We sell pool equipment to dealers and under the own labels of retail chains, which reopen prices every year. Owners of private pools want the floor cleaned without hand brushing and without electricity in the water. We need a four-wheel suction pool cleaner, driven only by the pool's pump, with its first hose section and the fittings for the pool wall. It is a mid-priced product, so cost matters, but returns in the season cost us more. Each label wants its own colours on the same machine.

The cleaner must find its own way over the whole floor. It works in chlorinated or salted water and lies in the sun between uses. The owner must be able to suit it to weaker and stronger pumps, and to clear it and change worn pieces at home. If the hose comes off the wall, the suction port must shut by itself and open again only with a tool.

| Subject | Target or limit |
|---|---|
| Volume | 40,000 a year |
| Supply | 6 m³/h or more, suction up to 34 kPa |
| Cleaner without hose | fits a carton of 400 × 330 × 260 mm inside |
| Mass with first hose section, dry | 4 kg at most |
| Travel | 7 m/min or more |
| Straight runs between turns | 2.5 m or more |
| Debris | pieces of 12 mm pass through |
| Floor | rides over drain covers 6 mm high |
| Handle | 150 N lifting, 200 N leant on |
| Top of the body | 200 N leant on |
| Duty | 4 h a day, 180 days a year, three seasons |
| Hose | tapered push fit, 38 mm nominal (male end 40 to 37 mm) |
| Pool wall | G 1½ female thread, or plain ports of 40 to 50 mm |

**Design reasoning**

## What the water can give

A flow of 6 m³/h with 5 kPa lost across a rotor is 8.3 W. I plan on 0.08 N·m at 420 rpm, or 3.5 W, and on 0.2 N·m at the peak. Both are estimates still to be tested. This one rotor has to drive four wheels and steer.

Three seasons of 720 h at 420 rpm are 54 million turns in dirty water. Everything therefore runs flooded, mostly plastic on stainless steel, without seals or grease.

## Four main choices

| Question | Chosen | Rejected, and why |
|---|---|---|
| Wheels of 205 mm | Rear pair set inboard and overlapping the front pair, wheelbase 145 mm | In line, the axles stand at least 205 mm apart: 410 mm long, over the carton's 400 |
| Rotor | Six folding vanes, off centre in the chamber | Rigid vanes reaching 44 mm hit the rear wall, 38 mm from the axis. A concentric chamber would let water push on both sides |
| Slow speed | Last step of 15.5 to 1 inside each wheel | Reduction in the body puts 6.7 N·m on the shafts at the peak, not 0.43 |
| Turning | Left wheels reverse | Stopping them gives 1 / (1 + 155/126) = 45% of the speed difference, so turns take over twice as long |

## Turbine and wheel drive

A spread vane reaches about 44 mm from the axis and a folded one 36 mm. The chamber wall stands 46 mm away in front and 38 mm behind. Water rises in front, where the vanes are open, and leaves through the swivel above.

A 12-tooth pinion drives two idlers and a 26-tooth gear. Ten-tooth pinions then run in rings of 155 teeth in the wheels. The ratio is 26/12 × 155/10 = 33.6, which gives 12.5 rpm and, on a 205 mm tyre, 8.1 m/min. Peak torque could pull 0.2 × 33.6 / 0.1025 = 66 N at the tyres. Whether they slip first isn't shown, as suction presses them down too; the gears must be tested stalled before I leave out a slip clutch. The steering needs one, which isn't in the model yet: a jammed slide could put up to 0.2 × 729 = 146 N·m on the cam.

The rear wheels face the front ones. One short shaft on each side, midway between the axles, meshes with both rings, and one hub serves all four wheels.

The rings are open. Grit gets in, but it also washes out.

## Steering without electronics

The turbine's other pinion drives six stages of 3 to 1. The cam on the last turns once in 729 / 420 min = 104 s. It has three high sectors of 78° and three low ones of different lengths, so that the turns differ.

- **Straight runs.** One high sector is 159 turbine turns, or 4.7 wheel turns: 3.0 m.
- **Reversing.** The cam lets a sprung slide move 4 mm. This takes the left pinion from the outer ring to an inner ring of 126 outward teeth, and the left wheels run backward. The shaft's far end rocks in the drive gear.
- **Spring force.** In reverse the teeth push the pinion away: 0.433 N·m / 5 mm × tan 20° × 151/134 (lever) = 36 N at the slide. The two springs still give 40 N there. This margin is thin: the springs' tolerance alone can use it up, and the peak is an estimate. Stiffer springs are needed before release. They would load the cam and the last gears more, so these must be worked out again.

The cleaner always turns the same way, so the hose needs a free swivel.

## Keeping suction on the floor

Rows of hinged skirts in front and behind close the space round the inlet. They fold over obstacles, while the lowest fixed edges stay 7 mm above the floor on new tyres. The front skirts have a second hinge and rollers. The rear skirts are acetal, which sinks. I estimate that about 440 mm² stays open above floor level. That is the price of hinges that move freely.

Three interchangeable inlets, from 22 × 19 to 32 × 27 mm, suit different pumps. A key lets each in one way round only.

## Handle, shell and colours

The body carries every shaft. The shroud, handle, trims and tyres are separate, so a label changes colours without touching the drive.

The handle's two long screws go through the shroud into the body. A 150 N lift at the grip pulls about 150 × 158/108 / 2 = 110 N on each, with 11.8 mm of screw in the boss. When 200 N press on the grip, the front tab holds at most about 200 × 50.5/92 = 110 N, with the screws' posts as the pivot.

## Materials and processes

At 40,000 a year, moulds pay for nearly every shaped piece. Walls are mostly near 2.4 mm, with draft on most faces and straight seats for bearings and pins.

| Pieces | Material | Process and what it asks |
|---|---|---|
| Lower body, turbine cover, inlets, valve body and poppet, flap body and lid | ABS | Moulded; the body parts through the shaft axes and has a core from each side |
| Shroud, handle, rear arms, trims | ASA, for the sun | Moulded |
| Hubs, gears, vanes, bushes, shaft retainer, cam and its roller, slide, swivel, clips, rear skirts, skirt links and brackets | Acetal | Moulded; low friction when wet |
| Four drive shafts | PBT-GF30 | Moulded, cored or latticed for even walls |
| Tyres | TPU | Moulded, stretched over ribbed rims |
| Front skirts, skirt rollers, valve cap | PP | Moulded |
| Skimmer cone; float | Soft PVC; foam | Moulded |
| Turbine shaft, layshaft | Stainless steel 316 | Sawn and turned from ground bar |
| Springs; roller axles | Stainless steel 316 | Coiled or bent wire; cut and knurled |

In steel, the four drive shafts (350 mm of 12.7 mm bar) would weigh 350 g, about 300 g more, and use up over half of the mass reserve.

**Bought parts:** acetal ball bearings with stainless balls (four for the wheels, seven for the shafts), pins, screws, the latch's spring plunger and the leader hose.

## Hose and wall fittings

There are no cables. The leader hose wedges on the swivel's cone, and a float carries it.

A bypass valve limits the suction. With its cap home, the spring gives 15.4 mm × 2.1 N/mm = 32 N on a 34 mm opening, or 36 kPa. With the cap 7 mm out it is about 20 kPa.

The wall flap's latch needs some 0.3 N at the lid's edge, and only a pointed tool reaches the bolt. An open port can trap a child, so I want at least three times that force, to leave some for grit in the hinge. Two springs of 0.7 mm wire with 10 turns would give only 0.5 N. With 0.9 mm wire and 13 turns, the pair gives 26 N·mm/rad × 1.13 rad × 2 / 53.5 mm = 1.1 N. These longer coils put the hinge's ears 45 mm apart, and the open lid pushes back with 2.7 N when the hose goes in. Whether 1.1 N overcomes the grit is to be tested.

Plain ports get only the soft cone, which has no lid: if the hose comes off, the port stays open. Before release they need a flap fixed in the port in the cone's place, which shuts by itself and opens only with a tool; this adds cost. Still to be worked out is how such a flap grips any bore from 40 to 50 mm too firmly to be pulled out by hand, and yet lets enough water through. The model has only the cone for plain ports.

## Assembly and service

1. Lay the rotor and idlers in the body, then fit the drive gear and right shaft.
2. Thread the layshaft and turbine shaft through their gears, one gear at a time, and snap in the retainer.
3. Push in the slide as one group, with its springs caged.
4. Fit the rear arms, rear wheels and transfer shafts.
5. Set on the cover, shroud and handle, held by three screws.
6. Add the front wheels with their clips, then the skirts and the inlet.

The owner unclips the inlet to clear the rotor, and pulls one clip to take off a front wheel. For a worn vane, the shell, the front right wheel and the turbine shaft must come out, which frees the cam and three steering gears; whether owners manage this is to be tried.

## Check against the brief

| Target | Verdict |
|---|---|
| 40,000 a year | Moulding suits it; mould and assembly capacity are to be worked out |
| 6 m³/h, 34 kPa | To be tested |
| Carton | Met: at most 356 × 297 × 237 mm over humps, clips and handle |
| 4 kg | Estimated at 3.5 kg, not summed from the pieces; to be weighed |
| 7 m/min | 8.1 calculated; to be tested |
| 2.5 m runs | 3.0 m calculated; to be tested |
| 12 mm debris | Standard inlet 27 × 23 mm, swivel 27 mm; passage under the front skirts, 1 mm off the floor, and between the vanes to be tested |
| 6 mm drain covers | Fixed parts clear 7 mm on new tyres, but only about 3 mm when the front ones are worn to their marks: missed. The marks must sit less than 1 mm deep, or the edges higher; the skirts' folding is to be tested |
| Handle and body loads | To be tested, the front tab first |
| Three seasons | To be tested; grit in the open rings is the main risk |
| Chlorine, salt, sun | Not shown: chlorine attacks acetal, and sun the white ABS of the valve and wall flap. Both need ASA, and the acetal an ageing test |
| Whole floor | Depends on the cam's three turns; to be tried in pools of several shapes |
| Port shuts, tool to open | Threaded port: 1.1 N to close, where the latch needs 0.3 N; to be tested with grit in the hinge. Plain ports: missed, as they have no flap |
| 38 mm hose, G 1½ | Met: cone 40 to 37 mm; thread 47.5 mm, 11 turns to the inch |
| Ports of 40 to 50 mm | The cone covers 39.6 to 51.6 mm, but enters a 40 mm port by only 3 mm; to be tested, as is the fit of the flap that must replace it |
| Colours by label | Met |
| Cost | Not costed; to be worked out before release |

design.py (build123d, millimetres) builds the pieces and their assembly, and ends with product, the parts list, where each made piece names the folder of its shop programs. Its other words: bodies: what moves as one, the first standing still; joins: how the copies of a body hold; joints: a tree, each at 0 in the pose drawn; stops: copies that meet at the end of a range; loops: pins that close a linkage; couples: gears, screws, belts and cables; followers: pushed along until they touch; rolls: how it runs on the floor; springs: their two ends; order: each copy with the way it comes from, and how far; show: about six seconds of the product at work; along: threaded on before the wire is fixed; beside: lies by the product; wobbles: wheels off centre; yearly: how many are made in a year; spec: the ratings, loads, sizes and flows of such a product; drives: what moves each axis. Part 1 of 3:

FILE: design.py
"""Four-wheel suction pool cleaner with its leader hose and fittings.

The cleaner's front is -y and its left side +x. Body pieces are built round the middle of the front axle;
wheels, gears and shafts along their own z.
"""
import functools
import itertools
import math

from build123d import *


DRAFT = 0.6
SLOPE = math.tan(math.radians(DRAFT))
WALL = 2.4

# Wheels
TYRE_R, TYRE_ROOT_R, TYRE_W, FINS, HUMP_R = 102.5, 89.5, 25, 82, 108.5
AXLE_Z = TYRE_R
FRONT_WHEEL_X, REAR_WHEEL_X = 114, 78.5  # the open sides, with the gear rings
RIM_R, RIB_R, FLANGE_R, FLANGE_Z, FLANGE_TOP_Z, RIM_RIBS = 82, 83.1, 85, 21.5, 22.5, 41
TYRE_GRIP = 0.7  # the tyre's bore is this much under the rim's radius; stretched, its square lip laps the flange by 0.95 and the rear fins clear the body by 2.3
DISC_EDGE_Z, DISC_TOP_Z, RECESS_R, RECESS_Z = 23.6, 26.5, 23.5, 21.2
SPOKES, SPOKE_TURN, TRIM_TOP_Z, HOOKS, HOOK_R, HOOK_Z = 5, -31, 33.5, 3, 19.6, RECESS_Z - 2.25
HUMP_LEFT, HUMP_RIGHT, REAR_TURN = 212.5, 111, 30  # degrees from aft over the top
BEARING_D, WHEEL_BEARING_W, WHEEL_BEARING_Z = 28, 20, 1
AXLE_AF, AXLE_PLAY, AXLE_BORE, STUB_D, CATCH_Z, CLIP_T = 13, 0.08, 8, 15.6, 9.2, 3.8
CLIP_KEY_R, CLIP_KEY_L, CLIP_KEY_PLAY = 6.1, 3, 0.2  # the clip's keys enter a slot across the axle's end, so that it goes home only with its barbs in the window

# Wheel drive: module 1 in the wheels, 1.25 in the body
RING_MODULE, PINION_T, OUTER_RING_T, INNER_RING_T = 1, 10, 155, 126
MODULE, TURBINE_T, IDLER_T, DRIVE_T, STAGE_T, STAGES = 1.25, 12, 24, 26, 36, 6
PINION_Y = (OUTER_RING_T - PINION_T) * RING_MODULE / 2
WHEELBASE = 2 * PINION_Y
DRIVE_Y = -PINION_Y
IDLER_2_Y = DRIVE_Y + (DRIVE_T + IDLER_T) * MODULE / 2
IDLER_1_Y = IDLER_2_Y + IDLER_T * MODULE
TURBINE_Y = IDLER_1_Y + (IDLER_T + TURBINE_T) * MODULE / 2
GEAR_X, GEAR_W, DRIVE_HUB_L, IDLER_BOSS, IDLER_INNER_BOSS = -41.3, 13, 18, 0.7, 0.4
SHAFT_D, SHAFT_BEARING_D, SHAFT_BEARING_W = 12.7, 28.6, 12  # bore and outside of an R8 bearing, 1/2 x 1 1/8 inch
SHAFT_END_X, COLLAR_D, COLLAR_W, SPACER_D = 123, 15.6, 1.5, 13.8
INNER_RACE_R, OUTER_RACE_R, CAGE_W = 8.3, 11.7, 8
LANDS, LAND_W = 6, 7  # they carry the two bearings in the right shaft's tunnel
PIN_D = 6
RUNNING_D, LEAD_IN = PIN_D + 0.2, 0.6  # the narrow end of each bore that turns on a pin, and the chamfer at its mouth
PIN_SEAT_D = PIN_D + 0.06  # a slip fit
PIN_END_X, IDLER_PIN_L, TURBINE_SHAFT_L, PIN_CHAMFER = -72.4, 45, 184.5, 0.5
STEP_D, STEP_L = 5, 8.8  # the turbine shaft's left end
RETAINER_X, RETAINER_W, PEG_D, PEG_CATCH_Z = -78.6, 12, 7, -7.9
PRESS = 0.09  # interference of the push fits, each of which also has a shoulder and a keeper, or a knurl

# Turbine: it sits off centre in its chamber, so that the vanes spread in front and fold behind
VANES, SOCKET_R, BEAD_D, VANE_CHORD, VANE_ARCH, VANE_HALF, VANE_SWING = 6, 18.2, 6, 28, 9.5, 23.6, 38
TURBINE_HALF, BUSH_D, BUSH_L, BUSH_FLANGE_D, BUSH_FLANGE_T = 40.9, 9.4, 11, 11.4, 0.8
CHAMBER_R, CHAMBER_Y, CHAMBER_HALF, WELL_HALF, NOTCH_D = 42, TURBINE_Y - 4, 25, 27.2, 18.6
WELL_R = CHAMBER_R + 2.5

# Steering: six stages of 3 to 1 turn a cam that shifts the left pinion from the outer ring to the inner
LAY_ANGLE, LAY_DISTANCE = 205, (TURBINE_T + STAGE_T) * MODULE / 2
LAY_Y, LAY_Z = TURBINE_Y + LAY_DISTANCE * math.cos(math.radians(LAY_ANGLE)), LAY_DISTANCE * math.sin(math.radians(LAY_ANGLE))
LAY_X, LAYSHAFT_L = 27.4, 61.7  # it lies between the well's wall and the cam's face
STAGE_X, STAGE_STEP, STAGE_W, STAGE_L = 36, 6, 5.2, 11.7
LAY_POSTS_X, LAY_POST_T = (STAGE_X - 3.7, STAGE_X + 35.8), 3.8
CAM_X, CAM_RIM_Z, CAM_R, STROKE = 71, 18.6, 36, 4
CAM_FALL, CAM_RISE = 8, 22  # degrees: the roller drops quickly, and climbs at a pressure angle of 14 degrees with 0.9 N m
CAM_LOWS = (5, 20, 10)  # degrees of each low sector: turns of about 250, 540 and 350 degrees between runs of 3.5 m
CAM_RUN = (360 - sum(CAM_LOWS)) / len(CAM_LOWS) - CAM_FALL - CAM_RISE
CAM_PLAY = 0.35  # the springs take up this much in the bores of cam and roller and in the parts' give; the slide stands forward by it, so that the pinion runs at its true depth
CAM_LAND_Z, CAM_RIBS, CAM_RIB_T, SHOE_FLANGE_T = 16, 6, 1.8, 2.2  # the cam's bore is straight from here on; ribs keep cam and slide from giving under the springs
SLIDE_X, SLIDE_Y, SLIDE_HALF, SLIDE_PLAY, BALL_X, POCKET_X = 100.8, DRIVE_Y - CAM_PLAY, 16.6, 0.4, -33, 88.5
ROLLER_D, ROLLER_X, ROLLER_W, SHOE_HALF, SHOE_PLAY = 14, 89.3, 10, 7.3, 0.2
ROLLER_Y = TURBINE_Y - CAM_R - ROLLER_D / 2
ROLLER_PIN_D, ROLLER_PIN_L, ROLLER_HEAD_D, ROLLER_HEAD_T, ROLLER_PIN_X = 5, 16, 8, 2, 91.1  # ISO 2341 A
# The pair gives 53 N forward and 40 N in reverse, where the teeth push back with 36 N at the turbine's peak torque
SPRING_D, SPRING_WIRE, SPRING_COILS, SPRING_FREE, SPRING_L = 9, 1, 11, 34, 17
SPRING_X, SPRING_Z, WING_Y, CAGE_T, TONGUE_W = 93.8, 21.4, -44.5, 2, 3.2
SPRING_SEAT_Y = WING_Y - SPRING_L
CAGE_Y = SPRING_SEAT_Y - STROKE - 0.5  # the fingers hold the springs here until the slide is in its pocket
WING_HALF = SPRING_Z + SPRING_D / 2 + 0.3 + CAGE_T
POCKET_STEP_Y = CAGE_Y - CAGE_T - SLIDE_PLAY

# Lower body
BODY_HALF, BODY_INNER, FLOOR_Z, FLOOR_T, SIDE_LOW_Z = 106.5, 103, -52, 2.5, -95.5
TUB_FRONT, TUB_REAR, BOX_X, BOX_REAR, WALL_TOP_Z = -38, 39.5, 80.5, 52, 17
GRILLE_Y, GRILLE_R, CROSS_WALL_Y, SLOTS, SLOT_PITCH, SLOT_W = -61, 32.5, -52, 38, 5.5, 3
TUNNEL_X, SLEEVE_X, SLEEVE_D = -60, -42.3, 11
LUG_X, LUG_SIDE, LUG_CORNER, LUG_ROOT_CORNER = 97, 33.6, 4, 12
LUG_WEB_T, LUG_WEB_Y, LUG_WEB_Z = 2.8, PINION_Y - 6, 14.5  # two webs tie each lug to the rear wall, and run on down to the floor as gussets
WALL_RIB_X, WALL_RIB_T, WALL_RIB_REAR, WALL_RIB_LOW, INNER_RIB_X = 112.4, 2.6, 45, -87.6, 99.5  # the ribs of the left wall reach to the wheel's hub outside and to the cam inside
SEAT_Y, SEAT_HALF_X, SEAT_HALF_Y, THROAT_Z = -3, 24.4, 16, -55
SCREWS = ((0, -46.5), (34, 30), (-34, 30))
SCREW_D, SCREW_L, SCREW_Z, BOSS_D, BOSS_Z = 4.2, 60, 64.2, 8.6, 16

# Skirts and throat
SKIRT_PITCH, SKIRT_HALF, HINGE_Z, FRONT_HINGE_Y, REAR_HINGE_Y = 51.4, 25.5, -59, -26, 21
SKIRT_X = [(k - 1.5) * SKIRT_PITCH for k in range(4)]
HINGE_PIN_D, CLAW_D, CLAW_HALF, SLIT_W = 4, 7.6, 11, 2.6
BRACKET_SHORT, BRACKET_LONG, FOOT_LONG, BAR_HALF = 15.6, 25.6, 21.8, 4  # from the middle of the hinge; the long ends of two brackets butt
SLIT_END_X = SKIRT_X[-1] + BRACKET_SHORT + 0.2
KNUCKLE_R, EAR_R, HINGE_GAP = 2.3, 3, 0.4  # each leaf comes this close to its knuckles, so that the water enters at the pool's floor
REAR_LIFT, SKIRT_STOP_Y, SKIRT_STOP_Z = 23, 37.5, -73.4  # each outer rear skirt stops on two fins of the body, 3 mm short of its tyre
FOLD_STOP_X, FOLD_STOP_T, FOLD_STOP_L, FOLD_STOP_Z = 47.2, 2.8, 12, -87.5  # the beam stops the outer front skirts, and a fin under it each inner one, before they can fold back under the throat
LINK_L, LINK_LEAN = 20, 17.5
KNEE_Y, KNEE_Z = FRONT_HINGE_Y - LINK_L * math.sin(math.radians(LINK_LEAN)), HINGE_Z - LINK_L * math.cos(math.radians(LINK_LEAN))
SKIRT_ROLLER_D, SKIRT_ROLLER_W, SKIRT_ROLLER_X, SKIRT_ROLLER_Y, SKIRT_AXLE_D, SKIRT_AXLE_HALF = 26, 13.4, 11.2, -65, 4, 20
EYE_HALF, AXLE_CHAMFER, KNURL_L = 4, 0.4, 6
SKIRT_ROLLER_Z = SKIRT_ROLLER_D / 2 - AXLE_Z
THROAT_CLIP_T = 1.3
THROAT_KEY_T, THROAT_KEY_Z, THROAT_KEY_PLAY = 2, 8, 0.4  # a key on the front tab enters a notch in the seat, so that a throat goes in one way round only
THROAT_OPENINGS = {"small": (22, 19), "medium": (27, 23), "large": (32, 27)}  # wide, long

# Shroud: radii round the front axle at these angles, for each x
SHROUD_HALF, SHROUD_LOW_Z, SHROUD_REAR_Y, FENDER_X, FENDER_LOW_Z, WELL_FLOOR_Z, LIP_Y = 112, -3, 39.5, 82, 28, 30, -98.4
DRAINS = ((38, -25), (38, 8), (24, -54))
SHROUD_ANGLES = (188, 176, 164, 148, 131, 114, 97, 80, 63, 46, 29, 12, -8)
SHROUD_RADII = {
    116: (97.2, 96.3, 96.8, 97.8, 96.6, 93.2, 90.4, 89.8, 89.8, 89.8, 89.8, 89.8, 91.2),
    87: (97.6, 96.7, 97.6, 99.4, 98, 93.4, 89.6, 88, 87.5, 88.5, 89.6, 89.8, 91.2),
    58: (97.8, 96.9, 98.2, 101.2, 99.8, 91.5, 86.5, 82.5, 81, 84, 88.5, 89.8, 91.2),
    29: (97.9, 97, 98.6, 103, 104.5, 93, 85, 81, 79.5, 83, 88.5, 89.8, 91.2),
    0: (97.9, 97, 98.7, 103.6, 106.5, 94, 85, 81, 79.5, 83, 88.5, 89.8, 91.2),
}

# Handle: the ridge of one side from front to rear as x, y, z, and how far the inner wall leans in per millimetre down
RIDGE = ((0, -75, 84, 0.5), (21, -72, 84.3, 0.5), (37.5, -61, 85.5, 0.5), (47.5, -42, 89, 0.45), (50, -16, 98, 0.3), (49, 10, 107, 0.18),
         (46.5, 36, 115, 0.1), (43, 58, 121, 0.1), (34, 74.5, 126, 0.15), (17, 79.5, 128, 0.2), (0, 80.5, 128.3, 0.2))
HANDLE_LEAN, DECK_Z, DECK_REAR_Y, TAB_Y = 0.2, 73.6, 40, -62
TAB_CATCH_Z, BARB_HALF, BARB = 60, 7, 0.8  # the front tab hooks under a bar of the shroud, and takes 85 N when 200 N press on the grip
SEAM = ((-95, 74.5), (-72, 78.4), (-53, 82.4), (-24, 89), (3, 98.2), (6, 98.4), (9, 97), (24, 82.5), (43, 90), (73, 101), (100, 109))  # between shroud and handle, as y, z

# Swivel and hose: a tapered push fit of 38 mm nominal size
SWIVEL_Y, NECK_Z, NECK_D, SPIGOT_D, SWIVEL_FLANGE_D, SWIVEL_Z = -16, 58, 40.6, 31, 46, 60
CONE_D, CONE_TOP_D, CONE_L = 40, 37, 56
HOSE_TAPER = (CONE_D - CONE_TOP_D) / 2 / (CONE_L - 4.1)  # of the radius, on every male and female hose end
SOCKET_D = 39  # the mouth of a female hose end
RING_Z, JOURNAL_D = NECK_Z - 2 * WALL - 0.3, 32.2
CUFF_D, CUFF_Z, CUFF_L = 45, 80.5, 61
HOSE_D, HOSE_ROOT_D, HOSE_BORE, HOSE_PITCH, HOSE_RIB = 42, 39.4, 35.5, 6.7, 4.8
HOSE_PATH = ((0, 0, 0), (-1, 4, 31), (-5, 14, 62), (-12, 35, 92), (-22, 70, 116), (-33, 115, 124), (-44, 164, 112), (-54, 207, 88), (-69, 283, 29),
             (-80, 356, -55), (-90, 400, -130), (-126, 428, -196), (-196, 438, -222), (-260, 438, -223.3))  # from the cuff
FLOAT_D, FLOAT_L, FLOAT_AT = 71, 46, 335

# Rear arms
COVER_X, COVER_R, ARM_TOP_X, ARM_ROOT_Y, ARM_END_Y = 83.5, 80.5, 109.1, -52, 45
ARM_SCREW_D, ARM_SCREW_L, ARM_SCREW_HEAD_D, ARM_SCREW_PITCH, ARM_SCREW_OFFSET = 2.9, 13, 5.5, 1.1, 13.1  # ISO 7050, in two opposite corners of the lug

# Fittings: bypass valve, safety flap and skimmer cone
VALVE_L, VALVE_BRANCH_X, VALVE_D, VALVE_THREAD_D, VALVE_PITCH, VALVE_SEAT_Z, VALVE_TOP_Z = 134, 75, 40, 52, 3, 30, 67
VALVE_MALE_L, VALVE_FEMALE_D = 43, 42.6
CAP_D, CAP_H, CAP_Z, CAP_FLUTES, CAP_SEAT = 62, 24, 51, 12, 13
POPPET_Z, POPPET_LIFT, POPPET_FIN = CAP_Z + CAP_SEAT, 8, 10
VALVE_SPRING_D, VALVE_SPRING_WIRE, VALVE_SPRING_COILS, VALVE_SPRING_FREE = 31, 2.2, 4, 45
VALVE_SPRING_L = POPPET_Z - WALL - VALVE_SEAT_Z
PIPE_THREAD_D, PIPE_THREAD_PITCH, PIPE_THREAD_L = 47.8, 25.4 / 11, 20  # G 1 1/2
PIPE_CREST_D, PIPE_PITCH_D, PIPE_ROOT_D = 47.5, 46.1, 44.8  # ISO 228 class B
FLAP_SEAT_Z, FLAP_HINGE_Y, LID_T, FLAP_PIN_D, FLAP_PIN_L, FLAP_EAR_X, FLAP_OPEN = 35, 27, 3.4, 4, 55, 22.7, 95
FLAP_HINGE_Z, HEEL_L, HEEL_HALF = FLAP_SEAT_Z + LID_T, 9, 4.5  # the heel stops the open lid on the collar
HEEL_PLAY, HEEL_GUIDE_T = 0.1, 2.7  # the heel runs between two guides, which keep the bolt over the keeper's ramp
FLAP_PIN_SEAT = FLAP_PIN_D - 0.03
COIL_R, COIL_WIRE, COIL_PITCH, COIL_TURNS, COIL_LEG, COIL_PRELOAD, LEG_LEAN = 2.7, 0.9, 0.95, 13, 9, 65, 30  # the pair shuts the lid with 1.1 N, and the latch needs 0.3 N
LATCH_HALF, LATCH_Y, LATCH_Z, LATCH_T, KEEPER_W = 10, -26.5, -4.1, 6.4, 4.3  # from the lid's underside
PLUNGER_D, PLUNGER_L, BOLT_D, BOLT_OUT, BOLT_STROKE = 4, 14, 2.4, 2, 2.2  # inside the lid's block
PLUNGER_SEAT_D = PLUNGER_D - 0.03
VALVE_AT, FLAP_AT, CONE_AT = (1.6, -186.3, 19, 159), (28.5, -282, 0, 50), (204, -123, 0, 0)  # x, y, z and heading of what lies beside the cleaner
SMALL_THROAT_AT, LARGE_THROAT_AT = (60, -186, 16.35, 95), (143, -191, 16.35, 50)


def polar(radius, angle):
    return radius * math.cos(math.radians(angle)), radius * math.sin(math.radians(angle))


def upward(face):
    return face if face.normal_at().Z > 0 else face.mirror(Plane.XY)


def outline(*points, r=0):
    """A flat face through these corners, rounded to r."""
    face = Face(Wire.make_polygon(points))
    face = face if face.normal_at().Z > 0 else Face(Wire.make_polygon(points[::-1]))
    return face.fillet_2d(r, face.vertices()) if r else face


def rect(u0, u1, v0, v1, r=0):
    return outline((u0, v0), (u1, v0), (u1, v1), (u0, v1), r=r)


def disc(u, v, d):
    return Face(Wire.make_circle(d / 2, Plane((u, v, 0))))


def stood(solid, start, end, axis):
    """Stands a solid that rises from the XY plane on an axis, from start toward end. Its sketch lies in x, y for "z"; y, z for "x"; x, z for "y"."""
    plane, way = {"x": (Plane.YZ, 1), "y": (Plane.XZ, -1), "z": (Plane.XY, 1)}[axis]
    return plane.offset(way * start) * (solid if way * (end - start) > 0 else solid.mirror(Plane.XY))


def prism(face, start, end, axis="z"):
    return stood(Solid.extrude(face, (0, 0, abs(end - start))), start, end, axis)


def drafted(face, start, end, axis="z"):
    """An extrusion that has the sketch's size at start and narrows toward end: a boss from its root, a pocket from its mouth."""
    return stood(Solid.extrude_taper(face, (0, 0, abs(end - start)), DRAFT), start, end, axis)


def post(u, v, d, start, end, axis="z"):
    length = abs(end - start)
    return stood(Solid.make_cone(d / 2, d / 2 - length * SLOPE, length, Plane((u, v, 0))), start, end, axis)


def running_bore(start, end):
    """A drafted bore that runs on a steel pin at its narrow end."""
    return post(0, 0, RUNNING_D + 2 * abs(end - start) * SLOPE, start, end)


def lead_in(d, mouth, way):
    """The chamfer at the mouth of a bore that runs this way along z."""
    return spun((0, mouth), (d / 2 + LEAD_IN, mouth), (d / 2 - 1, mouth + way * (LEAD_IN + 1)), (0, mouth + way * (LEAD_IN + 1)))


def barrel(face, x0, x1, reach=50):
    """An extrusion along x whose two end faces lean in above and below z = 0."""
    x0, x1, lean = min(x0, x1), max(x0, x1), reach * SLOPE
    ends = outline((x0, 0), (x0 + lean, -reach), (x1 - lean, -reach), (x1, 0), (x1 - lean, reach), (x0 + lean, reach))
    return (prism(face, x0 - 1, x1 + 1, "x") & prism(ends, -200, 200, "y")).solid()


def spun(*points):
    """A solid of revolution about z through these (radius, z) corners."""
    return Solid.revolve(Plane.XZ * outline(*points), 360, Axis.Z)


def ring_gear(form, plain_r, start, end, true_at):
    """A ring between many straight-flanked teeth and a plain wall; both narrow the ring from start to end."""
    inward = 1 if plain_r < form[0] * form[1] / 2 else -1
    corners = sorted((Vector(corner) for corner in teeth(*form).vertices()), key=lambda v: math.atan2(v.Y, v.X))
    normals = [(after - corner).normalized().cross(Vector(0, 0, 1)) for corner, after in zip(corners, corners[1:] + corners[:1])]
    mitres = [(normals[k - 1] + normal) / (1 + normals[k - 1].dot(normal)) for k, normal in enumerate(normals)]
    low, high = ([corner + mitre * inward * (z - true_at) * SLOPE + Vector(0, 0, z) for corner, mitre in zip(corners, mitres)] for z in (start, end))
    walls = [Face(Wire.make_polygon([low[k - 1], low[k], high[k], high[k - 1]])) for k in range(len(low))]
    rims = [Edge.make_circle(plain_r + inward * (start - z) * SLOPE, Plane.XY.offset(z)) for z in (start, end)]
    ends = [Face(*((Wire.make_polygon(points), [Wire([rim])]) if inward > 0 else (Wire([rim]), [Wire.make_polygon(points)]))) for points, rim in zip((low, high), rims)]
    return Solid(Shell([*walls, *ends, Face.revolve(Edge.make_line(rims[0] @ 0, rims[1] @ 0), 360, Axis.Z)])).fix()


def both_sides(*solids):
    return [*solids, *(solid.mirror(Plane.YZ) for solid in solids)]


def teeth(count, module, tip, root, thicker, inset=0.0):
    """The outline of an involute gear of 20 degrees, a tooth on +x. tip and root in modules; inset shrinks it all round."""
    pitch = count * module / 2
    base = pitch * math.cos(math.radians(20))
    top, foot = pitch + tip * module - inset, pitch - root * module - inset

    def involute(radius):
        angle = math.acos(min(base / radius, 1))
        return math.tan(angle) - angle

    def half(radius):
        return math.degrees((math.pi * module / 2 + thicker) / 2 / pitch + involute(pitch) - involute(radius) - inset / base)

    low, edges = max(base, foot), []
    for k in range(count):
        middle = 360 * k / count
        rise, fall = ([polar(radius, middle + way * half(radius)) for radius in (foot, low, (low + top) / 2, top)] for way in (-1, 1))
        for flank in (rise, fall):
            if low > foot:
                edges.append(Edge.make_line(flank[0], flank[1]))
            edges.append(Edge.make_line(flank[1], flank[3]) if count > 100 else Edge.make_three_point_arc(*flank[1:]))
        edges += [Edge.make_line(rise[3], fall[3]), Edge.make_line(fall[0], polar(foot, middle + 360 / count - half(foot)))]
    return upward(Face(Wire(edges)))


def toothed(form, start, end, true_at=None):
    """A gear, or the room for one, that narrows from start to end and has its true size at true_at."""
    first = -abs((start if true_at is None else true_at) - start) * SLOPE
    return drafted(teeth(*form, first), start, end)


# Tooth forms: count, module, tip, root, extra thickness
PINION = (PINION_T, RING_MODULE, 1.3, 1, 0.2)  # shifted by 0.3: 1.9 deep in either ring, at a contact ratio of 1.42
PINION_SOCKET = (PINION_T, RING_MODULE, 1.55, 0.3, 0.58)
OUTER_RING_GAPS = (OUTER_RING_T, RING_MODULE, 1.75, 0.6, 0.5)
INNER_RING = (INNER_RING_T, RING_MODULE, 0.6, 1.75, -0.5)
TURBINE_PINION = (TURBINE_T, MODULE, 1, 1.1, -0.05)
IDLER, DRIVE_GEAR = ((count, MODULE, 0.85, 1.25, -0.12) for count in (IDLER_T, DRIVE_T))
STAGE_PINION, STAGE_WHEEL = (TURBINE_T, MODULE, 1, 1.1, 0.25), (STAGE_T, MODULE, 0.85, 1.25, -0.42)  # the pinion's teeth are thickened to the strength of the wheel's
CAM_SOCKET = (TURBINE_T, MODULE, 1.1, 1, 0.5)


def tyre(hump):
    """Fins all round. It is stretched over the hub: grooves in the bore take the ribs, and a lip closes over the flange."""
    with BuildPart() as fin:
        with BuildSketch():
            with BuildLine():
                Polyline((TYRE_R - 1.1, -1.1), (TYRE_ROOT_R - 0.5, -1.8), (TYRE_ROOT_R - 0.5, 1.8), (TYRE_R - 1.1, 1.1))
                ThreePointArc((TYRE_R - 1.1, 1.1), (TYRE_R, 0), (TYRE_R - 1.1, -1.1))
            make_face()
        extrude(amount=TYRE_W)
        with BuildSketch(Plane.XZ):
            Polygon((TYRE_ROOT_R - 1, 0.2), (TYRE_R + 1, 0.6), (TYRE_R + 1, TYRE_W - 1.4), (TYRE_ROOT_R - 1, TYRE_W - 0.2), align=None)
        extrude(amount=3, both=True, mode=Mode.INTERSECT)
    with BuildPart() as band:
        with BuildSketch(Plane.XZ):
            Polygon((RIB_R, 0), (TYRE_ROOT_R, 0), (TYRE_ROOT_R, TYRE_W), (RIB_R + 0.7, TYRE_W), (RIB_R + 0.25, FLANGE_TOP_Z + 0.1), (FLANGE_R + 0.1, FLANGE_TOP_Z + 0.1),
                    (FLANGE_R + 0.1, FLANGE_Z), (RIM_R - TYRE_GRIP, FLANGE_Z), (RIM_R - TYRE_GRIP - (FLANGE_Z - 2) * SLOPE, 2), align=None)
        revolve(axis=Axis.Z)
        with PolarLocations(0, RIM_RIBS):
            add(drafted(rect(RIM_R - 3, RIB_R + 0.1, -1.7, 1.7), FLANGE_Z + 0.5, 6.5), mode=Mode.SUBTRACT)
        with PolarLocations(0, FINS, start_angle=180 / FINS):
            add(fin.part)
        if hump:
            with BuildSketch(Plane.XY.offset(0.1)):
                with BuildLine():
                    Polyline((HUMP_R - 5, -5.3), (TYRE_ROOT_R - 1, -5.4), (TYRE_ROOT_R - 1, 5.4), (HUMP_R - 5, 5.3))
                    ThreePointArc((HUMP_R - 5, 5.3), (HUMP_R, 0), (HUMP_R - 5, -5.3))
                make_face()
                with Locations((TYRE_ROOT_R + 8, 0)):
                    SlotOverall(13, 3.2, mode=Mode.SUBTRACT)
            extrude(amount=TYRE_W - 0.2)
            with PolarLocations(TYRE_R - 4.5, 12, start_angle=-16.5 * 360 / FINS, angular_range=12 * 360 / FINS):  # wear marks
                add(prism(rect(-0.5, 0.5, -1, 1), TYRE_W - 2, TYRE_W - 0.3))
    return band.part


def make_front_tyre():
    return tyre(hump=True)


def make_rear_tyre():
    return tyre(hump=False)


def disc_crown(lift=0.0):
    """The shallow crown of a wheel's black disc, as three (radius, z) points."""
    return (RIM_R, DISC_EDGE_Z + lift), ((RIM_R + RECESS_R) / 2, DISC_TOP_Z - 1 + lift), (RECESS_R, DISC_TOP_Z + lift)


def make_wheel_hub():
    """One hub for all four wheels: the outer ring drives forward, the inner ring backward. The bearing is pressed into a straight seat."""
    seat_r, land_z = (BEARING_D - PRESS) / 2, 20.3
    ring_r, inner_r = OUTER_RING_T * RING_MODULE / 2, INNER_RING_T * RING_MODULE / 2
    with BuildPart() as hub:
        with BuildSketch(Plane.XZ):
            with BuildLine():
                ThreePointArc(*disc_crown())
                Polyline((RECESS_R, DISC_TOP_Z), (RECESS_R - 1.5, RECESS_Z), (seat_r + LEAD_IN, RECESS_Z), (seat_r, RECESS_Z - 1), (seat_r, WHEEL_BEARING_Z),
                         (12.4, WHEEL_BEARING_Z), (12.4, -1), (16.3, -1), (16.55, RECESS_Z - 2.2), (RECESS_R + 0.2, RECESS_Z - 2.2), (RECESS_R + 1.8, DISC_TOP_Z - WALL),
                         (inner_r - 4.1, 23), (inner_r - 4, land_z), (inner_r + 1.2, land_z), (inner_r + 1.3, 22.6), (ring_r - 1.2, 21.7), (ring_r - 1.1, land_z), (ring_r + 2, land_z), (ring_r + 2, 0.5),
                         (RIM_R - (FLANGE_Z - 0.5) * SLOPE, 0.5), (RIM_R, FLANGE_Z), (FLANGE_R, FLANGE_Z), (FLANGE_R, FLANGE_TOP_Z), (RIB_R + 0.1, FLANGE_TOP_Z),
                         (RIB_R, DISC_EDGE_Z - 0.05), (RIM_R, DISC_EDGE_Z))
            make_face()
        revolve(axis=Axis.Z)
        with PolarLocations(0, RIM_RIBS):
            add(drafted(rect(RIM_R - 1, RIB_R, -1.6, 1.6), FLANGE_Z + 0.5, 7))
        with PolarLocations(0, HOOKS, start_angle=SPOKE_TURN):
            add(prism(rect(HOOK_R - 2.7, 30, -4.2, 4.2) & disc(0, 0, 2 * HOOK_R + 0.08), RECESS_Z - 3, RECESS_Z + 1), mode=Mode.SUBTRACT)
        add([ring_gear(OUTER_RING_GAPS, ring_r + 3, land_z, 0.5, true_at=8), ring_gear(INNER_RING, inner_r - 3.8, land_z, 0.5, true_at=8)])
    return hub.part


def star(inset):
    """The outline of the five-spoke trim: each spoke has one straight side and one that flares at the tip."""
    corners = [polar(radius, 360 * k / SPOKES + angle) for k in range(SPOKES) for radius, angle in ((37.5, -25), (62, -9.8), (79, -12.8), (80.8, 0), (80, 11.8), (37.5, 35))]
    face = Face(outline(*corners).outer_wire().offset_2d(-inset, kind=Kind.INTERSECTION)) if inset else outline(*corners)
    return face.fillet_2d(3, face.vertices())


def trim_body(wall):
    low, high = DISC_EDGE_Z - 2, TRIM_TOP_Z + 1
    with BuildPart() as solid:
        loft([Pos(0, 0, low) * star(wall), Pos(0, 0, high) * star(wall + 5.5)], ruled=True)
        with BuildSketch(Plane.XZ):
            with BuildLine():
                Polyline((RIM_R + 2, TRIM_TOP_Z - 5.5 - wall), (RIM_R + 2, low - 1), (0, low - 1), (0, TRIM_TOP_Z - wall), (RECESS_R, TRIM_TOP_Z - wall))
                ThreePointArc((RECESS_R, TRIM_TOP_Z - wall), (54, TRIM_TOP_Z - 1.8 - wall), (RIM_R + 2, TRIM_TOP_Z - 5.5 - wall))
            make_face()
        revolve(axis=Axis.Z, mode=Mode.INTERSECT)
    return solid.part


def make_wheel_trim():
    """Three hooks hold it in the hub's windows; its sleeve keeps the wheel bearing in."""
    with BuildPart() as trim:
        add(trim_body(0))
        add(trim_body(1.9), mode=Mode.SUBTRACT)
        with BuildSketch(Plane.XZ):
            with BuildLine():
                rim, middle, recess = disc_crown(0.05)
                ThreePointArc(rim, middle, recess)
                Polyline(recess, (0, recess[1]), (0, 10), (RIM_R, 10), rim)
            make_face()
        revolve(axis=Axis.Z, mode=Mode.SUBTRACT)
        add(spun((12.5, RECESS_Z - 0.1), (13.9, RECESS_Z - 0.1), (14.1, TRIM_TOP_Z - 4.5), (15.2, TRIM_TOP_Z - 3.5), (15.4, TRIM_TOP_Z - 1), (12.3, TRIM_TOP_Z - 1)))
        add(spun((0, 20), (12.51, 20), (12.35, TRIM_TOP_Z - 2.9), (13.3, TRIM_TOP_Z - 2.9), (13.6, TRIM_TOP_Z + 1), (0, TRIM_TOP_Z + 1)), mode=Mode.SUBTRACT)
        add(spun((21.6, TRIM_TOP_Z + 0.1), (22.1, TRIM_TOP_Z - 0.5), (22.6, TRIM_TOP_Z + 0.1)), mode=Mode.SUBTRACT)
        hook = spun((HOOK_R - 1.6, TRIM_TOP_Z - 1), (HOOK_R - 1.4, HOOK_Z - 3), (HOOK_R - 0.4, HOOK_Z - 3), (HOOK_R + 0.6, HOOK_Z - 0.6), (HOOK_R + 0.6, HOOK_Z), (HOOK_R, HOOK_Z),
                    (HOOK_R, RECESS_Z + 0.05), (HOOK_R + 0.65, RECESS_Z + 0.05), (HOOK_R + 0.8, TRIM_TOP_Z - 1))
        with PolarLocations(0, HOOKS):
            add(hook & drafted(rect(0, 30, -4, 4), TRIM_TOP_Z, 10))
    return trim.part


def make_wheel_clip():
    """Two prongs hook into the window of the hollow axle, on ramps that let go at about 60 N; the shoulders bear on the bearing's inner ring."""
    prong_r, face_z, head_z = AXLE_BORE / 2 - 0.25, WHEEL_BEARING_Z + WHEEL_BEARING_W + 0.15, TRIM_TOP_Z - 2.5
    with BuildPart() as clip:
        with BuildSketch(Plane.XZ):
            Polygon((0, CATCH_Z - 4.2), (prong_r - 0.6, CATCH_Z - 4.2), (prong_r + 0.8, CATCH_Z - 0.9), (prong_r + 0.8, CATCH_Z - 0.37), (prong_r, CATCH_Z), (prong_r, face_z - CLIP_KEY_L),
                    (CLIP_KEY_R - LEAD_IN, face_z - CLIP_KEY_L), (CLIP_KEY_R, face_z - CLIP_KEY_L + LEAD_IN), (CLIP_KEY_R, face_z), (8.8, face_z), (8.8, head_z + 0.5), (0, head_z + 0.5), align=None)
        revolve(axis=Axis.Z)
        Box(30, CLIP_T, 80, mode=Mode.INTERSECT)
        with BuildSketch(Plane.XZ):
            SlotOverall(2 * face_z + 10, 2.6, rotation=90)
        extrude(amount=5, both=True, mode=Mode.SUBTRACT)
        with BuildSketch(Plane.XZ):
            with BuildLine():
                Polyline((13, head_z + 1.6), (13, head_z + 0.3), (0, head_z - 0.2), (0, head_z + 3.3))
                ThreePointArc((0, head_z + 3.3), (7, head_z + 2.8), (13, head_z + 1.6))
            make_face()
        revolve(axis=Axis.Z)
    return clip.part


def hexagon(across_flats):
    """Corners on the first axis."""
    return outline(*(polar(across_flats / math.sqrt(3), 60 * k) for k in range(6)))


def axle():
    """A hollow hexagonal axle with straight flats, in a wheel's coordinates; its window and the slot for the clip's keys run along y."""
    end_z, slot = WHEEL_BEARING_Z + WHEEL_BEARING_W - 0.2, CLIP_T / 2 + CLIP_KEY_PLAY
    with BuildPart() as stub:
        add(prism(hexagon(AXLE_AF - AXLE_PLAY), WHEEL_BEARING_Z - 1, end_z))
        chamfer(stub.faces().sort_by(Axis.Z)[-1].edges(), 0.6)
        add(prism(rect(-CLIP_T / 2 - 0.3, CLIP_T / 2 + 0.3, CATCH_Z - 4.8, CATCH_Z), -10, 10, "y"), mode=Mode.SUBTRACT)
        mouth = ((slot - CLIP_KEY_L * SLOPE, end_z - CLIP_KEY_L), (slot, end_z - LEAD_IN), (slot + LEAD_IN, end_z))
        add(prism(outline(*mouth, *((-u, z) for u, z in mouth[::-1])), -10, 10, "y"), mode=Mode.SUBTRACT)
    return stub.part


def axle_bore(to_z):
    return post(0, 0, AXLE_BORE + 0.25, WHEEL_BEARING_Z + WHEEL_BEARING_W + 1, to_z)


def make_wheel_bearing_inner():
    with BuildPart() as ring:
        Cylinder(9.6, WHEEL_BEARING_W, align=(Align.CENTER, Align.CENTER, Align.MIN))
        add(prism(hexagon(AXLE_AF), 0, WHEEL_BEARING_W), mode=Mode.SUBTRACT)
        with Locations((0, 0, 2.2), (0, 0, WHEEL_BEARING_W - 2.2)):
            with PolarLocations(10.7, 16):
                Sphere(1.6)
    return ring.part


def make_wheel_bearing_outer():
    with BuildPart() as ring:
        with BuildSketch(Plane.XZ):
            Polygon((12.35, 0), (BEARING_D / 2, 0), (BEARING_D / 2, WHEEL_BEARING_W), (12.35, WHEEL_BEARING_W), (12.35, WHEEL_BEARING_W - 3), (11.6, WHEEL_BEARING_W - 4), (11.6, 4), (12.35, 3), align=None)
        revolve(axis=Axis.Z)
    return ring.part


def make_shaft_bearing_inner():
    with BuildPart() as ring:
        Cylinder(INNER_RACE_R + 1, SHAFT_BEARING_W)
        Cylinder(OUTER_RACE_R, CAGE_W + 0.2, mode=Mode.SUBTRACT)
        Cylinder(INNER_RACE_R, SHAFT_BEARING_W)
        Cylinder(SHAFT_D / 2, SHAFT_BEARING_W, mode=Mode.SUBTRACT)
    return ring.part


def make_shaft_bearing_cage():
    """The cage with its balls: the inner ring turns in it, and it swivels in the outer ring's spherical race."""
    with BuildPart() as cage:
        Sphere(OUTER_RACE_R - 0.1)
        Cylinder(SHAFT_BEARING_D / 2, CAGE_W, mode=Mode.INTERSECT)
        Cylinder(INNER_RACE_R + 0.05, CAGE_W, mode=Mode.SUBTRACT)
    return cage.part


def make_shaft_bearing_outer():
    with BuildPart() as ring:
        Cylinder(SHAFT_BEARING_D / 2, SHAFT_BEARING_W)
        chamfer(ring.edges().filter_by(GeomType.CIRCLE), 0.5)
        Sphere(OUTER_RACE_R, mode=Mode.SUBTRACT)
    return ring.part


def lug_outline(y, grow=0.0, corner=LUG_CORNER):
    half = LUG_SIDE / 2 + grow
    return rect(y - half, y + half, -half, half, r=corner + grow)


def arm_cut():
    """Where the arm's open side steps up from the cover's rim to the socket's mouth, as (y, z) points."""
    return (-PINION_Y - 30, LUG_X - COVER_X + 0.2), (ARM_ROOT_Y - 2.5, LUG_X - COVER_X + 0.2), (ARM_ROOT_Y, 0), (COVER_R + 10, 0)


def arm_body(wall):
    top = ARM_TOP_X - COVER_X - wall
    plan = [(-17.5, -PINION_Y), (17.5, -PINION_Y), (27, ARM_ROOT_Y + 4), (19, ARM_END_Y), (-19, ARM_END_Y), (-27, ARM_ROOT_Y + 4)]
    with BuildPart() as solid:
        add(Pos(0, 0, -1) * Solid.extrude_taper(Face(outline(*plan).outer_wire().offset_2d(-wall, kind=Kind.INTERSECTION)) if wall else outline(*plan), (0, 0, top + 1), 4))
        add(prism(outline((ARM_ROOT_Y, top), (ARM_END_Y + 5, top - 14), (ARM_END_Y + 5, top + 5), (ARM_ROOT_Y, top + 5)), -40, 40, "x"), mode=Mode.SUBTRACT)
        with BuildSketch(Plane.XZ):
            with BuildLine():
                Polyline((COVER_R - wall - 0.3, WALL + 0.4 - wall), (COVER_R - wall, -2), (0, -2), (0, 7 - wall))
                ThreePointArc((0, 7 - wall), (COVER_R / 2, 6 - wall), (COVER_R - wall - 0.3, WALL + 0.4 - wall))
            make_face()
        revolve(axis=Axis.Z)
    return solid.part


def arm_screws():
    """Where the two screws' heads lie flush in an arm."""
    return [(way * ARM_SCREW_OFFSET, way * ARM_SCREW_OFFSET - PINION_Y, ARM_TOP_X - COVER_X) for way in (1, -1)]


def make_rear_arm():
    """Cover disc, arm and axle of a rear wheel, z outward and y aft. Its socket takes the body's square lug, and two screws draw it onto the lug's end."""
    mouth, top, wheel_z = LUG_X - COVER_X, ARM_TOP_X - COVER_X, REAR_WHEEL_X - COVER_X
    in_wheel = Plane((0, 0, wheel_z), x_dir=(0, 1, 0), z_dir=(0, 0, -1))
    with BuildPart() as arm:
        add(arm_body(0))
        add(arm_body(WALL), mode=Mode.SUBTRACT)
        add([drafted(Rot(0, 0, 90) * lug_outline(-PINION_Y, WALL), mouth, top), drafted(Rot(0, 0, 90) * lug_outline(-PINION_Y, WALL + 0.2), top, mouth) & arm_body(1.2)])
        add(drafted(Rot(0, 0, 90) * lug_outline(-PINION_Y, -PRESS / 2), mouth, BODY_HALF - COVER_X), mode=Mode.SUBTRACT)
        add(post(0, -PINION_Y, SHAFT_BEARING_D + 0.5, mouth, top + 1), mode=Mode.SUBTRACT)
        with Locations(*arm_screws()):
            CounterSinkHole(ARM_SCREW_D / 2 + 0.15, ARM_SCREW_HEAD_D / 2, depth=4, counter_sink_angle=90)
        add(prism(outline(*arm_cut(), (COVER_R + 10, -5), (-PINION_Y - 30, -5)), -100, 100, "x"), mode=Mode.SUBTRACT)
        add([post(0, 0, STUB_D + 0.6, 19, 0) & arm_body(1), post(0, 0, STUB_D, 1, wheel_z - WHEEL_BEARING_Z)])
        with PolarLocations(0, 2):
            add(drafted(rect(6, 21, -0.9, 0.9), 19, 1) & arm_body(1))
        add(in_wheel * axle())
        add(in_wheel * axle_bore(wheel_z - 15.5), mode=Mode.SUBTRACT)
    return arm.part


def make_arm_screw():
    r, head = ARM_SCREW_D / 2, ARM_SCREW_HEAD_D / 2
    with BuildPart() as screw:
        with BuildSketch(Plane.XZ):
            Polygon((0, -ARM_SCREW_L), (0.3, -ARM_SCREW_L), (r, 2.3 - ARM_SCREW_L), (r, r - head), (head, 0), (0, 0), align=None)
        revolve(axis=Axis.Z)
        Box(3, 0.6, 2, mode=Mode.SUBTRACT)
        Box(0.6, 3, 2, mode=Mode.SUBTRACT)
    return screw.part


def make_turbine_hub():
    """Six C-shaped sockets between two pinions; the lips of a socket stop its vane, folded and spread. Plain collars close the notches of the well."""
    socket_r, collar_end = BEAD_D / 2 + 0.15, WELL_HALF - 0.6
    with BuildPart() as hub:
        with BuildSketch(mode=Mode.PRIVATE) as section:
            Circle(9.2)
            with PolarLocations(SOCKET_R / 2, VANES):
                Rectangle(SOCKET_R, 2.8)
            with PolarLocations(SOCKET_R, VANES):
                Circle(socket_r + 1.9)
                Circle(socket_r, mode=Mode.SUBTRACT)
                Polygon((-1.75, 0), (6, -4.1), (6, 4.5), align=None, mode=Mode.SUBTRACT)
        for way, pinion in ((1, STAGE_PINION), (-1, TURBINE_PINION)):
            add(drafted(section.face(), 0, way * VANE_HALF))
            add(post(0, 0, NOTCH_D - 0.8, way * VANE_HALF, way * collar_end))
            add(toothed(pinion, way * collar_end, way * TURBINE_HALF, true_at=way * (VANE_HALF + 8)))
            add(post(0, 0, BUSH_D - PRESS, way * TURBINE_HALF, 0), mode=Mode.SUBTRACT)
    return hub.part


def make_turbine_bush():
    """One is pushed into each end of the hub, and its flange runs against the next part on the shaft. The hub's wide bore keeps its walls thin."""
    with BuildPart() as bush:
        add([prism(disc(0, 0, BUSH_FLANGE_D), -BUSH_FLANGE_T, 0), post(0, 0, BUSH_D, 0, BUSH_L)])
        add(running_bore(BUSH_L, -BUSH_FLANGE_T), mode=Mode.SUBTRACT)
        chamfer(bush.faces().sort_by(Axis.Z)[-1].outer_wire().edges(), 0.4)
    return bush.part


def make_vane():
    """Folded, with the root bead at the origin and x pointing away from the turbine's axis."""
    tip = (1.5, VANE_CHORD)
    with BuildPart() as vane:
        with BuildSketch(mode=Mode.PRIVATE) as section:
            with BuildLine():
                ThreePointArc((0, 0), (VANE_ARCH + 0.7, VANE_CHORD / 2 - 0.5), tip)
                offset(amount=1.1, side=Side.BOTH)
            make_face()
            SlotOverall(BEAD_D, BEAD_D - 0.8, rotation=110)
            with Locations(tip):
                Circle(2)
        for way in (1, -1):
            add(drafted(section.face(), 0, way * VANE_HALF))
            add(post(0, 0, 2.6, way * VANE_HALF, way * 1.2), mode=Mode.SUBTRACT)  # cores the bead
    return vane.part


def make_idler():
    """A boss on each face runs against the sleeve and the well, and keeps the teeth clear of both."""
    with BuildPart() as gear:
        add(toothed(IDLER, 0, GEAR_W, true_at=3))
        add(spun((5.3, GEAR_W), (5.45, WALL), (11.1, WALL), (11.25, GEAR_W)), mode=Mode.SUBTRACT)
        add([prism(disc(0, 0, SLEEVE_D), 0, -IDLER_BOSS), prism(disc(0, 0, SLEEVE_D - 1), GEAR_W, GEAR_W + IDLER_INNER_BOSS)])
        add([running_bore(GEAR_W + IDLER_INNER_BOSS, -IDLER_BOSS), lead_in(RUNNING_D, -IDLER_BOSS, 1)], mode=Mode.SUBTRACT)
    return gear.part


def make_drive_gear():
    """The right shaft's flutes fit the long hub; the left shaft's end rocks in the short socket."""
    with BuildPart() as gear:
        add(toothed(DRIVE_GEAR, 0, GEAR_W, true_at=3))
        add(spun((8.5, GEAR_W), (8.65, WALL), (12.3, WALL), (12.45, GEAR_W)), mode=Mode.SUBTRACT)
        add(post(0, 0, 17, 0, -DRIVE_HUB_L))
        add(toothed(PINION_SOCKET, -DRIVE_HUB_L, -0.5, true_at=-DRIVE_HUB_L / 2), mode=Mode.SUBTRACT)
        add(toothed(PINION_SOCKET, GEAR_W, 2, true_at=2), mode=Mode.SUBTRACT)
    return gear.part


def make_reduction_gear():
    with BuildPart() as gear:
        extrude(teeth(*STAGE_WHEEL), STAGE_W)
        add(prism(disc(0, 0, 37), STAGE_W, 2.2), mode=Mode.SUBTRACT)
        add(toothed(STAGE_PINION, 2.2, STAGE_L, true_at=STAGE_STEP))
        add([running_bore(STAGE_L, 0), lead_in(RUNNING_D, 0, 1), lead_in(RUNNING_D, STAGE_L, -1)], mode=Mode.SUBTRACT)
    return gear.part


def cam_outline(inset):
    """Three high sectors for the straight runs and three low ones for the turns, each with a short fall before it and a long rise after it; the first high sector begins on +x."""
    high, low = CAM_R - inset, CAM_R - STROKE - inset
    angle, edges = 0, []
    for sector in CAM_LOWS:
        a, b, c, d, angle = itertools.accumulate((angle, CAM_RUN, CAM_FALL, sector, CAM_RISE))
        b, c = b - inset * 0.55, c - inset * 0.55
        edges += [Edge.make_three_point_arc(polar(r0, a0), polar((r0 + r1) / 2, (a0 + a1) / 2), polar(r1, a1))
                  for (r0, a0), (r1, a1) in itertools.pairwise(((high, a), (high, b), (low, c), (low, d), (high, angle)))]
    return Face(Wire(edges))


def make_cam():
    """The last reduction gear's pinion plugs into its hub. Under the rim, where the roller presses, the bore is straight and ribs tie its sleeve to the disc."""
    rim_end, end = CAM_RIM_Z + 9, BODY_INNER - CAM_X
    with BuildPart() as cam:
        add(drafted(cam_outline(0), CAM_RIM_Z, rim_end))
        add(drafted(cam_outline(WALL + 0.2), rim_end, CAM_RIM_Z + WALL), mode=Mode.SUBTRACT)
        add(post(0, 0, 22.6, CAM_RIM_Z, 0))
        add(post(0, 0, 18, CAM_RIM_Z + WALL, 9.4), mode=Mode.SUBTRACT)
        add(post(0, 0, 11, 9.4, end))
        with PolarLocations(0, CAM_RIBS):
            add(drafted(rect(4.5, 10, -CAM_RIB_T / 2, CAM_RIB_T / 2), 9, CAM_RIM_Z + WALL))
        add(toothed(CAM_SOCKET, 0, 7), mode=Mode.SUBTRACT)
        add([running_bore(6.5, CAM_LAND_Z), prism(disc(0, 0, RUNNING_D), CAM_LAND_Z, end)], mode=Mode.SUBTRACT)
    return cam.part


def fluted_shaft(length, first, last, core):
    """A shaft from z = 0 with pinion teeth over its first and last millimetres, cored from both ends."""
    with BuildPart() as shaft:
        extrude(teeth(*PINION), length)
        with BuildSketch(Plane.XZ):
            Polygon((0, 0), (5.2, 0), (6.6, 1.4), (6.6, length - 1.4), (5.2, length), (0, length), align=None)
        revolve(axis=Axis.Z, mode=Mode.INTERSECT)
        add(prism(disc(0, 0, SHAFT_D + PRESS / 2), first, length - last))
        add([post(0, 0, 4.8, 0, core), post(0, 0, 4.8, length, length - core)], mode=Mode.SUBTRACT)
    return shaft.part


RIGHT_SHAFT_L, RIGHT_FLUTES = SHAFT_END_X + GEAR_X - 1, (16.5, 19)
LEFT_SHAFT_X, LEFT_FLUTES = GEAR_X + 2.5, (13, 15.5)
LEFT_SHAFT_L = SHAFT_END_X - LEFT_SHAFT_X
TRANSFER_X, TRANSFER_FLUTES = REAR_WHEEL_X - 9, (12, 14.5)
TRANSFER_L = SHAFT_END_X - TRANSFER_X
RIGHT_BEARINGS_X = (-BODY_HALF + SHAFT_BEARING_W / 2 + 0.5, TUNNEL_X - 2 - SHAFT_BEARING_W / 2)
TRANSFER_BEARINGS_X = (BOX_X + 2 + SHAFT_BEARING_W / 2, BOX_X + 2 + SHAFT_BEARING_W * 3 / 2 + COLLAR_W)
TRANSFER_COLLAR_Z = TRANSFER_BEARINGS_X[0] + SHAFT_BEARING_W / 2 - TRANSFER_X
LEFT_COLLAR_Z = SLIDE_X - SHAFT_BEARING_W / 2 - COLLAR_W - LEFT_SHAFT_X

def make_right_shaft():
    """z = 0 is the pinion's end; the collar spaces the two bearings."""
    first, last = (x + SHAFT_END_X + way * SHAFT_BEARING_W / 2 for x, way in zip(RIGHT_BEARINGS_X, (1, -1)))
    with BuildPart() as shaft:
        add(fluted_shaft(RIGHT_SHAFT_L, *RIGHT_FLUTES, core=RIGHT_SHAFT_L / 2 - 1))
        add(spun((5, first), (SPACER_D / 2, first), (SPACER_D / 2, last), (5, last)))
    return shaft.part


def collar(z):
    """Keeps a shaft from walking through its bearings"""
    return spun((5, z), (COLLAR_D / 2, z), (COLLAR_D / 2, z + COLLAR_W), (5, z + COLLAR_W))


def make_left_shaft():
    """Latticed, so that it cools straight."""
    core, cells, pitch = 31, 7, 13.6
    first = (LEFT_SHAFT_L - (cells - 1) * pitch) / 2
    with BuildPart() as shaft:
        add([fluted_shaft(LEFT_SHAFT_L, *LEFT_FLUTES, core=core), collar(LEFT_COLLAR_Z)])
        diamonds = [outline((0, z - 5.6), (3.5, z), (0, z + 5.6), (-3.5, z)) for z in (first + k * pitch for k in range(cells))]
        gussets = [outline((side * 0.9, z), (side * 4.5, z - 5.6), (side * 4.5, z + 5.6)) for z in (first + (k + 0.5) * pitch for k in range(cells - 1)) for side in (1, -1)]
        gussets += [outline((side * 0.9, z), (side * 4.5, z), (side * 4.5, z + way * 5.6)) for z, way in ((first - pitch / 2, 1), (LEFT_SHAFT_L - first + pitch / 2, -1)) for side in (1, -1)]
        add([drafted(cell, way * 7, way * 1, "y") for cell in diamonds + gussets for way in (1, -1)], mode=Mode.SUBTRACT)
    return shaft.part


def make_transfer_shaft():
    with BuildPart() as shaft:
        add([fluted_shaft(TRANSFER_L, *TRANSFER_FLUTES, core=TRANSFER_L / 2 - 1), collar(TRANSFER_COLLAR_Z)])
    return shaft.part


def slide_outline(grow=0.0):
    """The slide's round nose and flat guides, with the bearing at the origin."""
    half = SLIDE_HALF + grow
    with BuildSketch() as plan:
        Circle(half)
        add(rect(0, WING_Y - SLIDE_Y + WALL + grow, -half, half))
    return plan.face()


def shoe_outline(start, end, half):
    """The flat-sided shoe behind the roller, or its window: square at start, round about end."""
    with BuildSketch() as plan:
        add([rect(start, end, -half, half), disc(end, 0, 2 * half)])
    return plan.face()


def make_steering_slide():
    """x aft and z outward from the middle of its bearing. Two springs, in line with the roller, push its wings toward the cam.
    The shoe runs in the wall's window and takes the cam's side force at the roller, so that the slide doesn't cock."""
    inner, plate, outer, thrust = POCKET_X + 0.3 - SLIDE_X, SHAFT_BEARING_W / 2, ARM_TOP_X - SLIDE_X, ROLLER_X + ROLLER_W + 0.3 - SLIDE_X
    wing, pin, fingers, seat = WING_Y - SLIDE_Y, ROLLER_Y - SLIDE_Y, CAGE_Y - SLIDE_Y, (SHAFT_BEARING_D - PRESS / 2) / 2
    with BuildPart() as slide:
        add([drafted(slide_outline(), 0, inner), drafted(slide_outline(), 0, outer)])
        add(drafted(rect(2, wing, -SLIDE_HALF + WALL, SLIDE_HALF - WALL), inner, plate).cut(post(0, 0, 2 * SLIDE_HALF + 0.4, plate + 1, inner - 1)), mode=Mode.SUBTRACT)
        for way in (1, -1):  # two ribs lead the roller's force from the shoe's flanges into the bearing's ring
            add(drafted(rect(SLIDE_HALF - 2 * WALL, wing + 1, way * SHOE_HALF, way * (SHOE_HALF - SHOE_FLANGE_T)), plate + 1, inner))

        # A cage on each wing holds its spring compressed, so that the slide goes in with one straight push
        for way in (1, -1):
            low, high, middle = way * (SLIDE_HALF - 0.5), way * WING_HALF, way * SPRING_Z
            add(drafted(rect(fingers - CAGE_T, wing + WALL, low, high), 0, inner))
            add([drafted(rect(fingers, wing + 0.08, way * SLIDE_HALF, high - way * CAGE_T), inner, SPRING_X + SPRING_D / 2 + 0.3 - SLIDE_X),
                 drafted(rect(fingers - CAGE_T - 1, SPRING_SEAT_Y + 0.6 - SLIDE_Y, middle - TONGUE_W / 2 - 0.6, middle + TONGUE_W / 2 + 0.6), inner, 0)], mode=Mode.SUBTRACT)

        # Shoe, with the boss for the roller's pin
        add([drafted(shoe_outline(wing + 1, pin, SHOE_HALF), 0, end) for end in (thrust, outer)])
        add(drafted(rect(wing + WALL, pin - 4.6, SHOE_FLANGE_T - SHOE_HALF, SHOE_HALF - SHOE_FLANGE_T), outer, thrust + WALL), mode=Mode.SUBTRACT)
        add(prism(disc(pin, 0, ROLLER_PIN_D - PRESS), thrust, ROLLER_PIN_X + ROLLER_PIN_L - SLIDE_X), mode=Mode.SUBTRACT)
        add(Pos(pin, 0) * lead_in(ROLLER_PIN_D - PRESS, thrust, 1), mode=Mode.SUBTRACT)
        add(spun((0, inner), (seat + 0.5, inner), (seat, -plate), (seat, plate), (12, plate), (12, outer), (0, outer)), mode=Mode.SUBTRACT)
    return slide.part


def make_cam_roller():
    """Its draft matches the cam's, and its chamfer leads it onto the cam. Its bore is straight, and the pin's head lies in its counterbore."""
    r, bore, head, floor = ROLLER_D / 2, ROLLER_PIN_D / 2 + 0.1, ROLLER_HEAD_D / 2 + 0.3, ROLLER_PIN_X + 0.2 - ROLLER_X
    with BuildPart() as roller:
        with BuildSketch(Plane.XZ):
            Polygon((head, 0), (r - 1, 0), (r, 1), (r + (ROLLER_W - 1) * SLOPE, ROLLER_W), (bore, ROLLER_W), (bore, floor), (head - 0.05, floor), align=None)
        revolve(axis=Axis.Z)
    return roller.part


def make_roller_pin():
    """z = 0 is the underside of its head."""
    with BuildPart() as pin:
        add([steel_pin(ROLLER_PIN_D, ROLLER_PIN_L), prism(disc(0, 0, ROLLER_PIN_D), 0, 1), prism(disc(0, 0, ROLLER_HEAD_D), 0, -ROLLER_HEAD_T)])
        chamfer(pin.faces().sort_by(Axis.Z)[0].edges(), PIN_CHAMFER)
    return pin.part


def coil(outer, wire, length):
    with BuildPart() as spring:
        with BuildSketch():
            Circle(outer / 2)
            Circle(outer / 2 - wire, mode=Mode.SUBTRACT)
        extrude(amount=length)
    return spring.part


def make_slide_spring():
    return coil(SPRING_D, SPRING_WIRE, SPRING_L)


def steel_pin(d, length, edge=PIN_CHAMFER):
    with BuildPart() as pin:
        Cylinder(d / 2, length, align=(Align.CENTER, Align.CENTER, Align.MIN))
        chamfer(pin.edges().filter_by(GeomType.CIRCLE), edge)
    return pin.part


def make_turbine_shaft():
    """It lies between its step, which seats in the left wall, and the retainer."""
    r, step, edge, length = PIN_D / 2, STEP_D / 2, PIN_CHAMFER, TURBINE_SHAFT_L
    with BuildPart() as shaft:
        with BuildSketch(Plane.XZ):
            Polygon((0, 0), (r - edge, 0), (r, edge), (r, length - STEP_L - r + step), (step, length - STEP_L), (step, length - edge), (step - edge, length), (0, length), align=None)
        revolve(axis=Axis.Z)
    return shaft.part


def make_layshaft():
    return steel_pin(PIN_D, LAYSHAFT_L)


def make_idler_pin():
    return steel_pin(PIN_D, IDLER_PIN_L)


def make_shaft_retainer():
    """Its three tongues fill the troughs behind the pins; the square tab points aft. Its split peg snaps under the platform and is pried out"""
    half, lines, peg = RETAINER_W / 2, (IDLER_2_Y, IDLER_1_Y, TURBINE_Y), PEG_D / 2 - 0.1
    with BuildPart() as prongs:
        with BuildSketch(Plane.XZ):
            Polygon((0, 0), (peg, 0), (peg, PEG_CATCH_Z + 0.3), (peg + 0.55, PEG_CATCH_Z), (peg + 0.55, PEG_CATCH_Z - 0.5), (peg - 0.5, PEG_CATCH_Z - 2.6), (0, PEG_CATCH_Z - 2.6), align=None)
        revolve(axis=Axis.Z)
        Box(4, 20, 40, mode=Mode.INTERSECT)
        Box(20, 3.4, 40, mode=Mode.SUBTRACT)
    with BuildPart() as retainer:
        add(drafted(rect(-half, half, IDLER_2_Y - 6.5, TURBINE_Y + 6.5, r=1.5), 0, 3.6))
        add(prism(rect(-2.5, 2.5, TURBINE_Y + 6, TURBINE_Y + 10), 0, WALL))
        add([prism(outline((y - 2.9, 0), (y - 1.6, -2.4), (y + 1.6, -2.4), (y + 2.9, 0)), -half + 0.5, half - 0.1, "x") for y in lines])
        add(prongs.solids())
        add([prism(rect(-3.6, 3.6, y - 1.2, y + 1.2), 3.6, 0.6) for y in lines], mode=Mode.SUBTRACT)
    return retainer.part
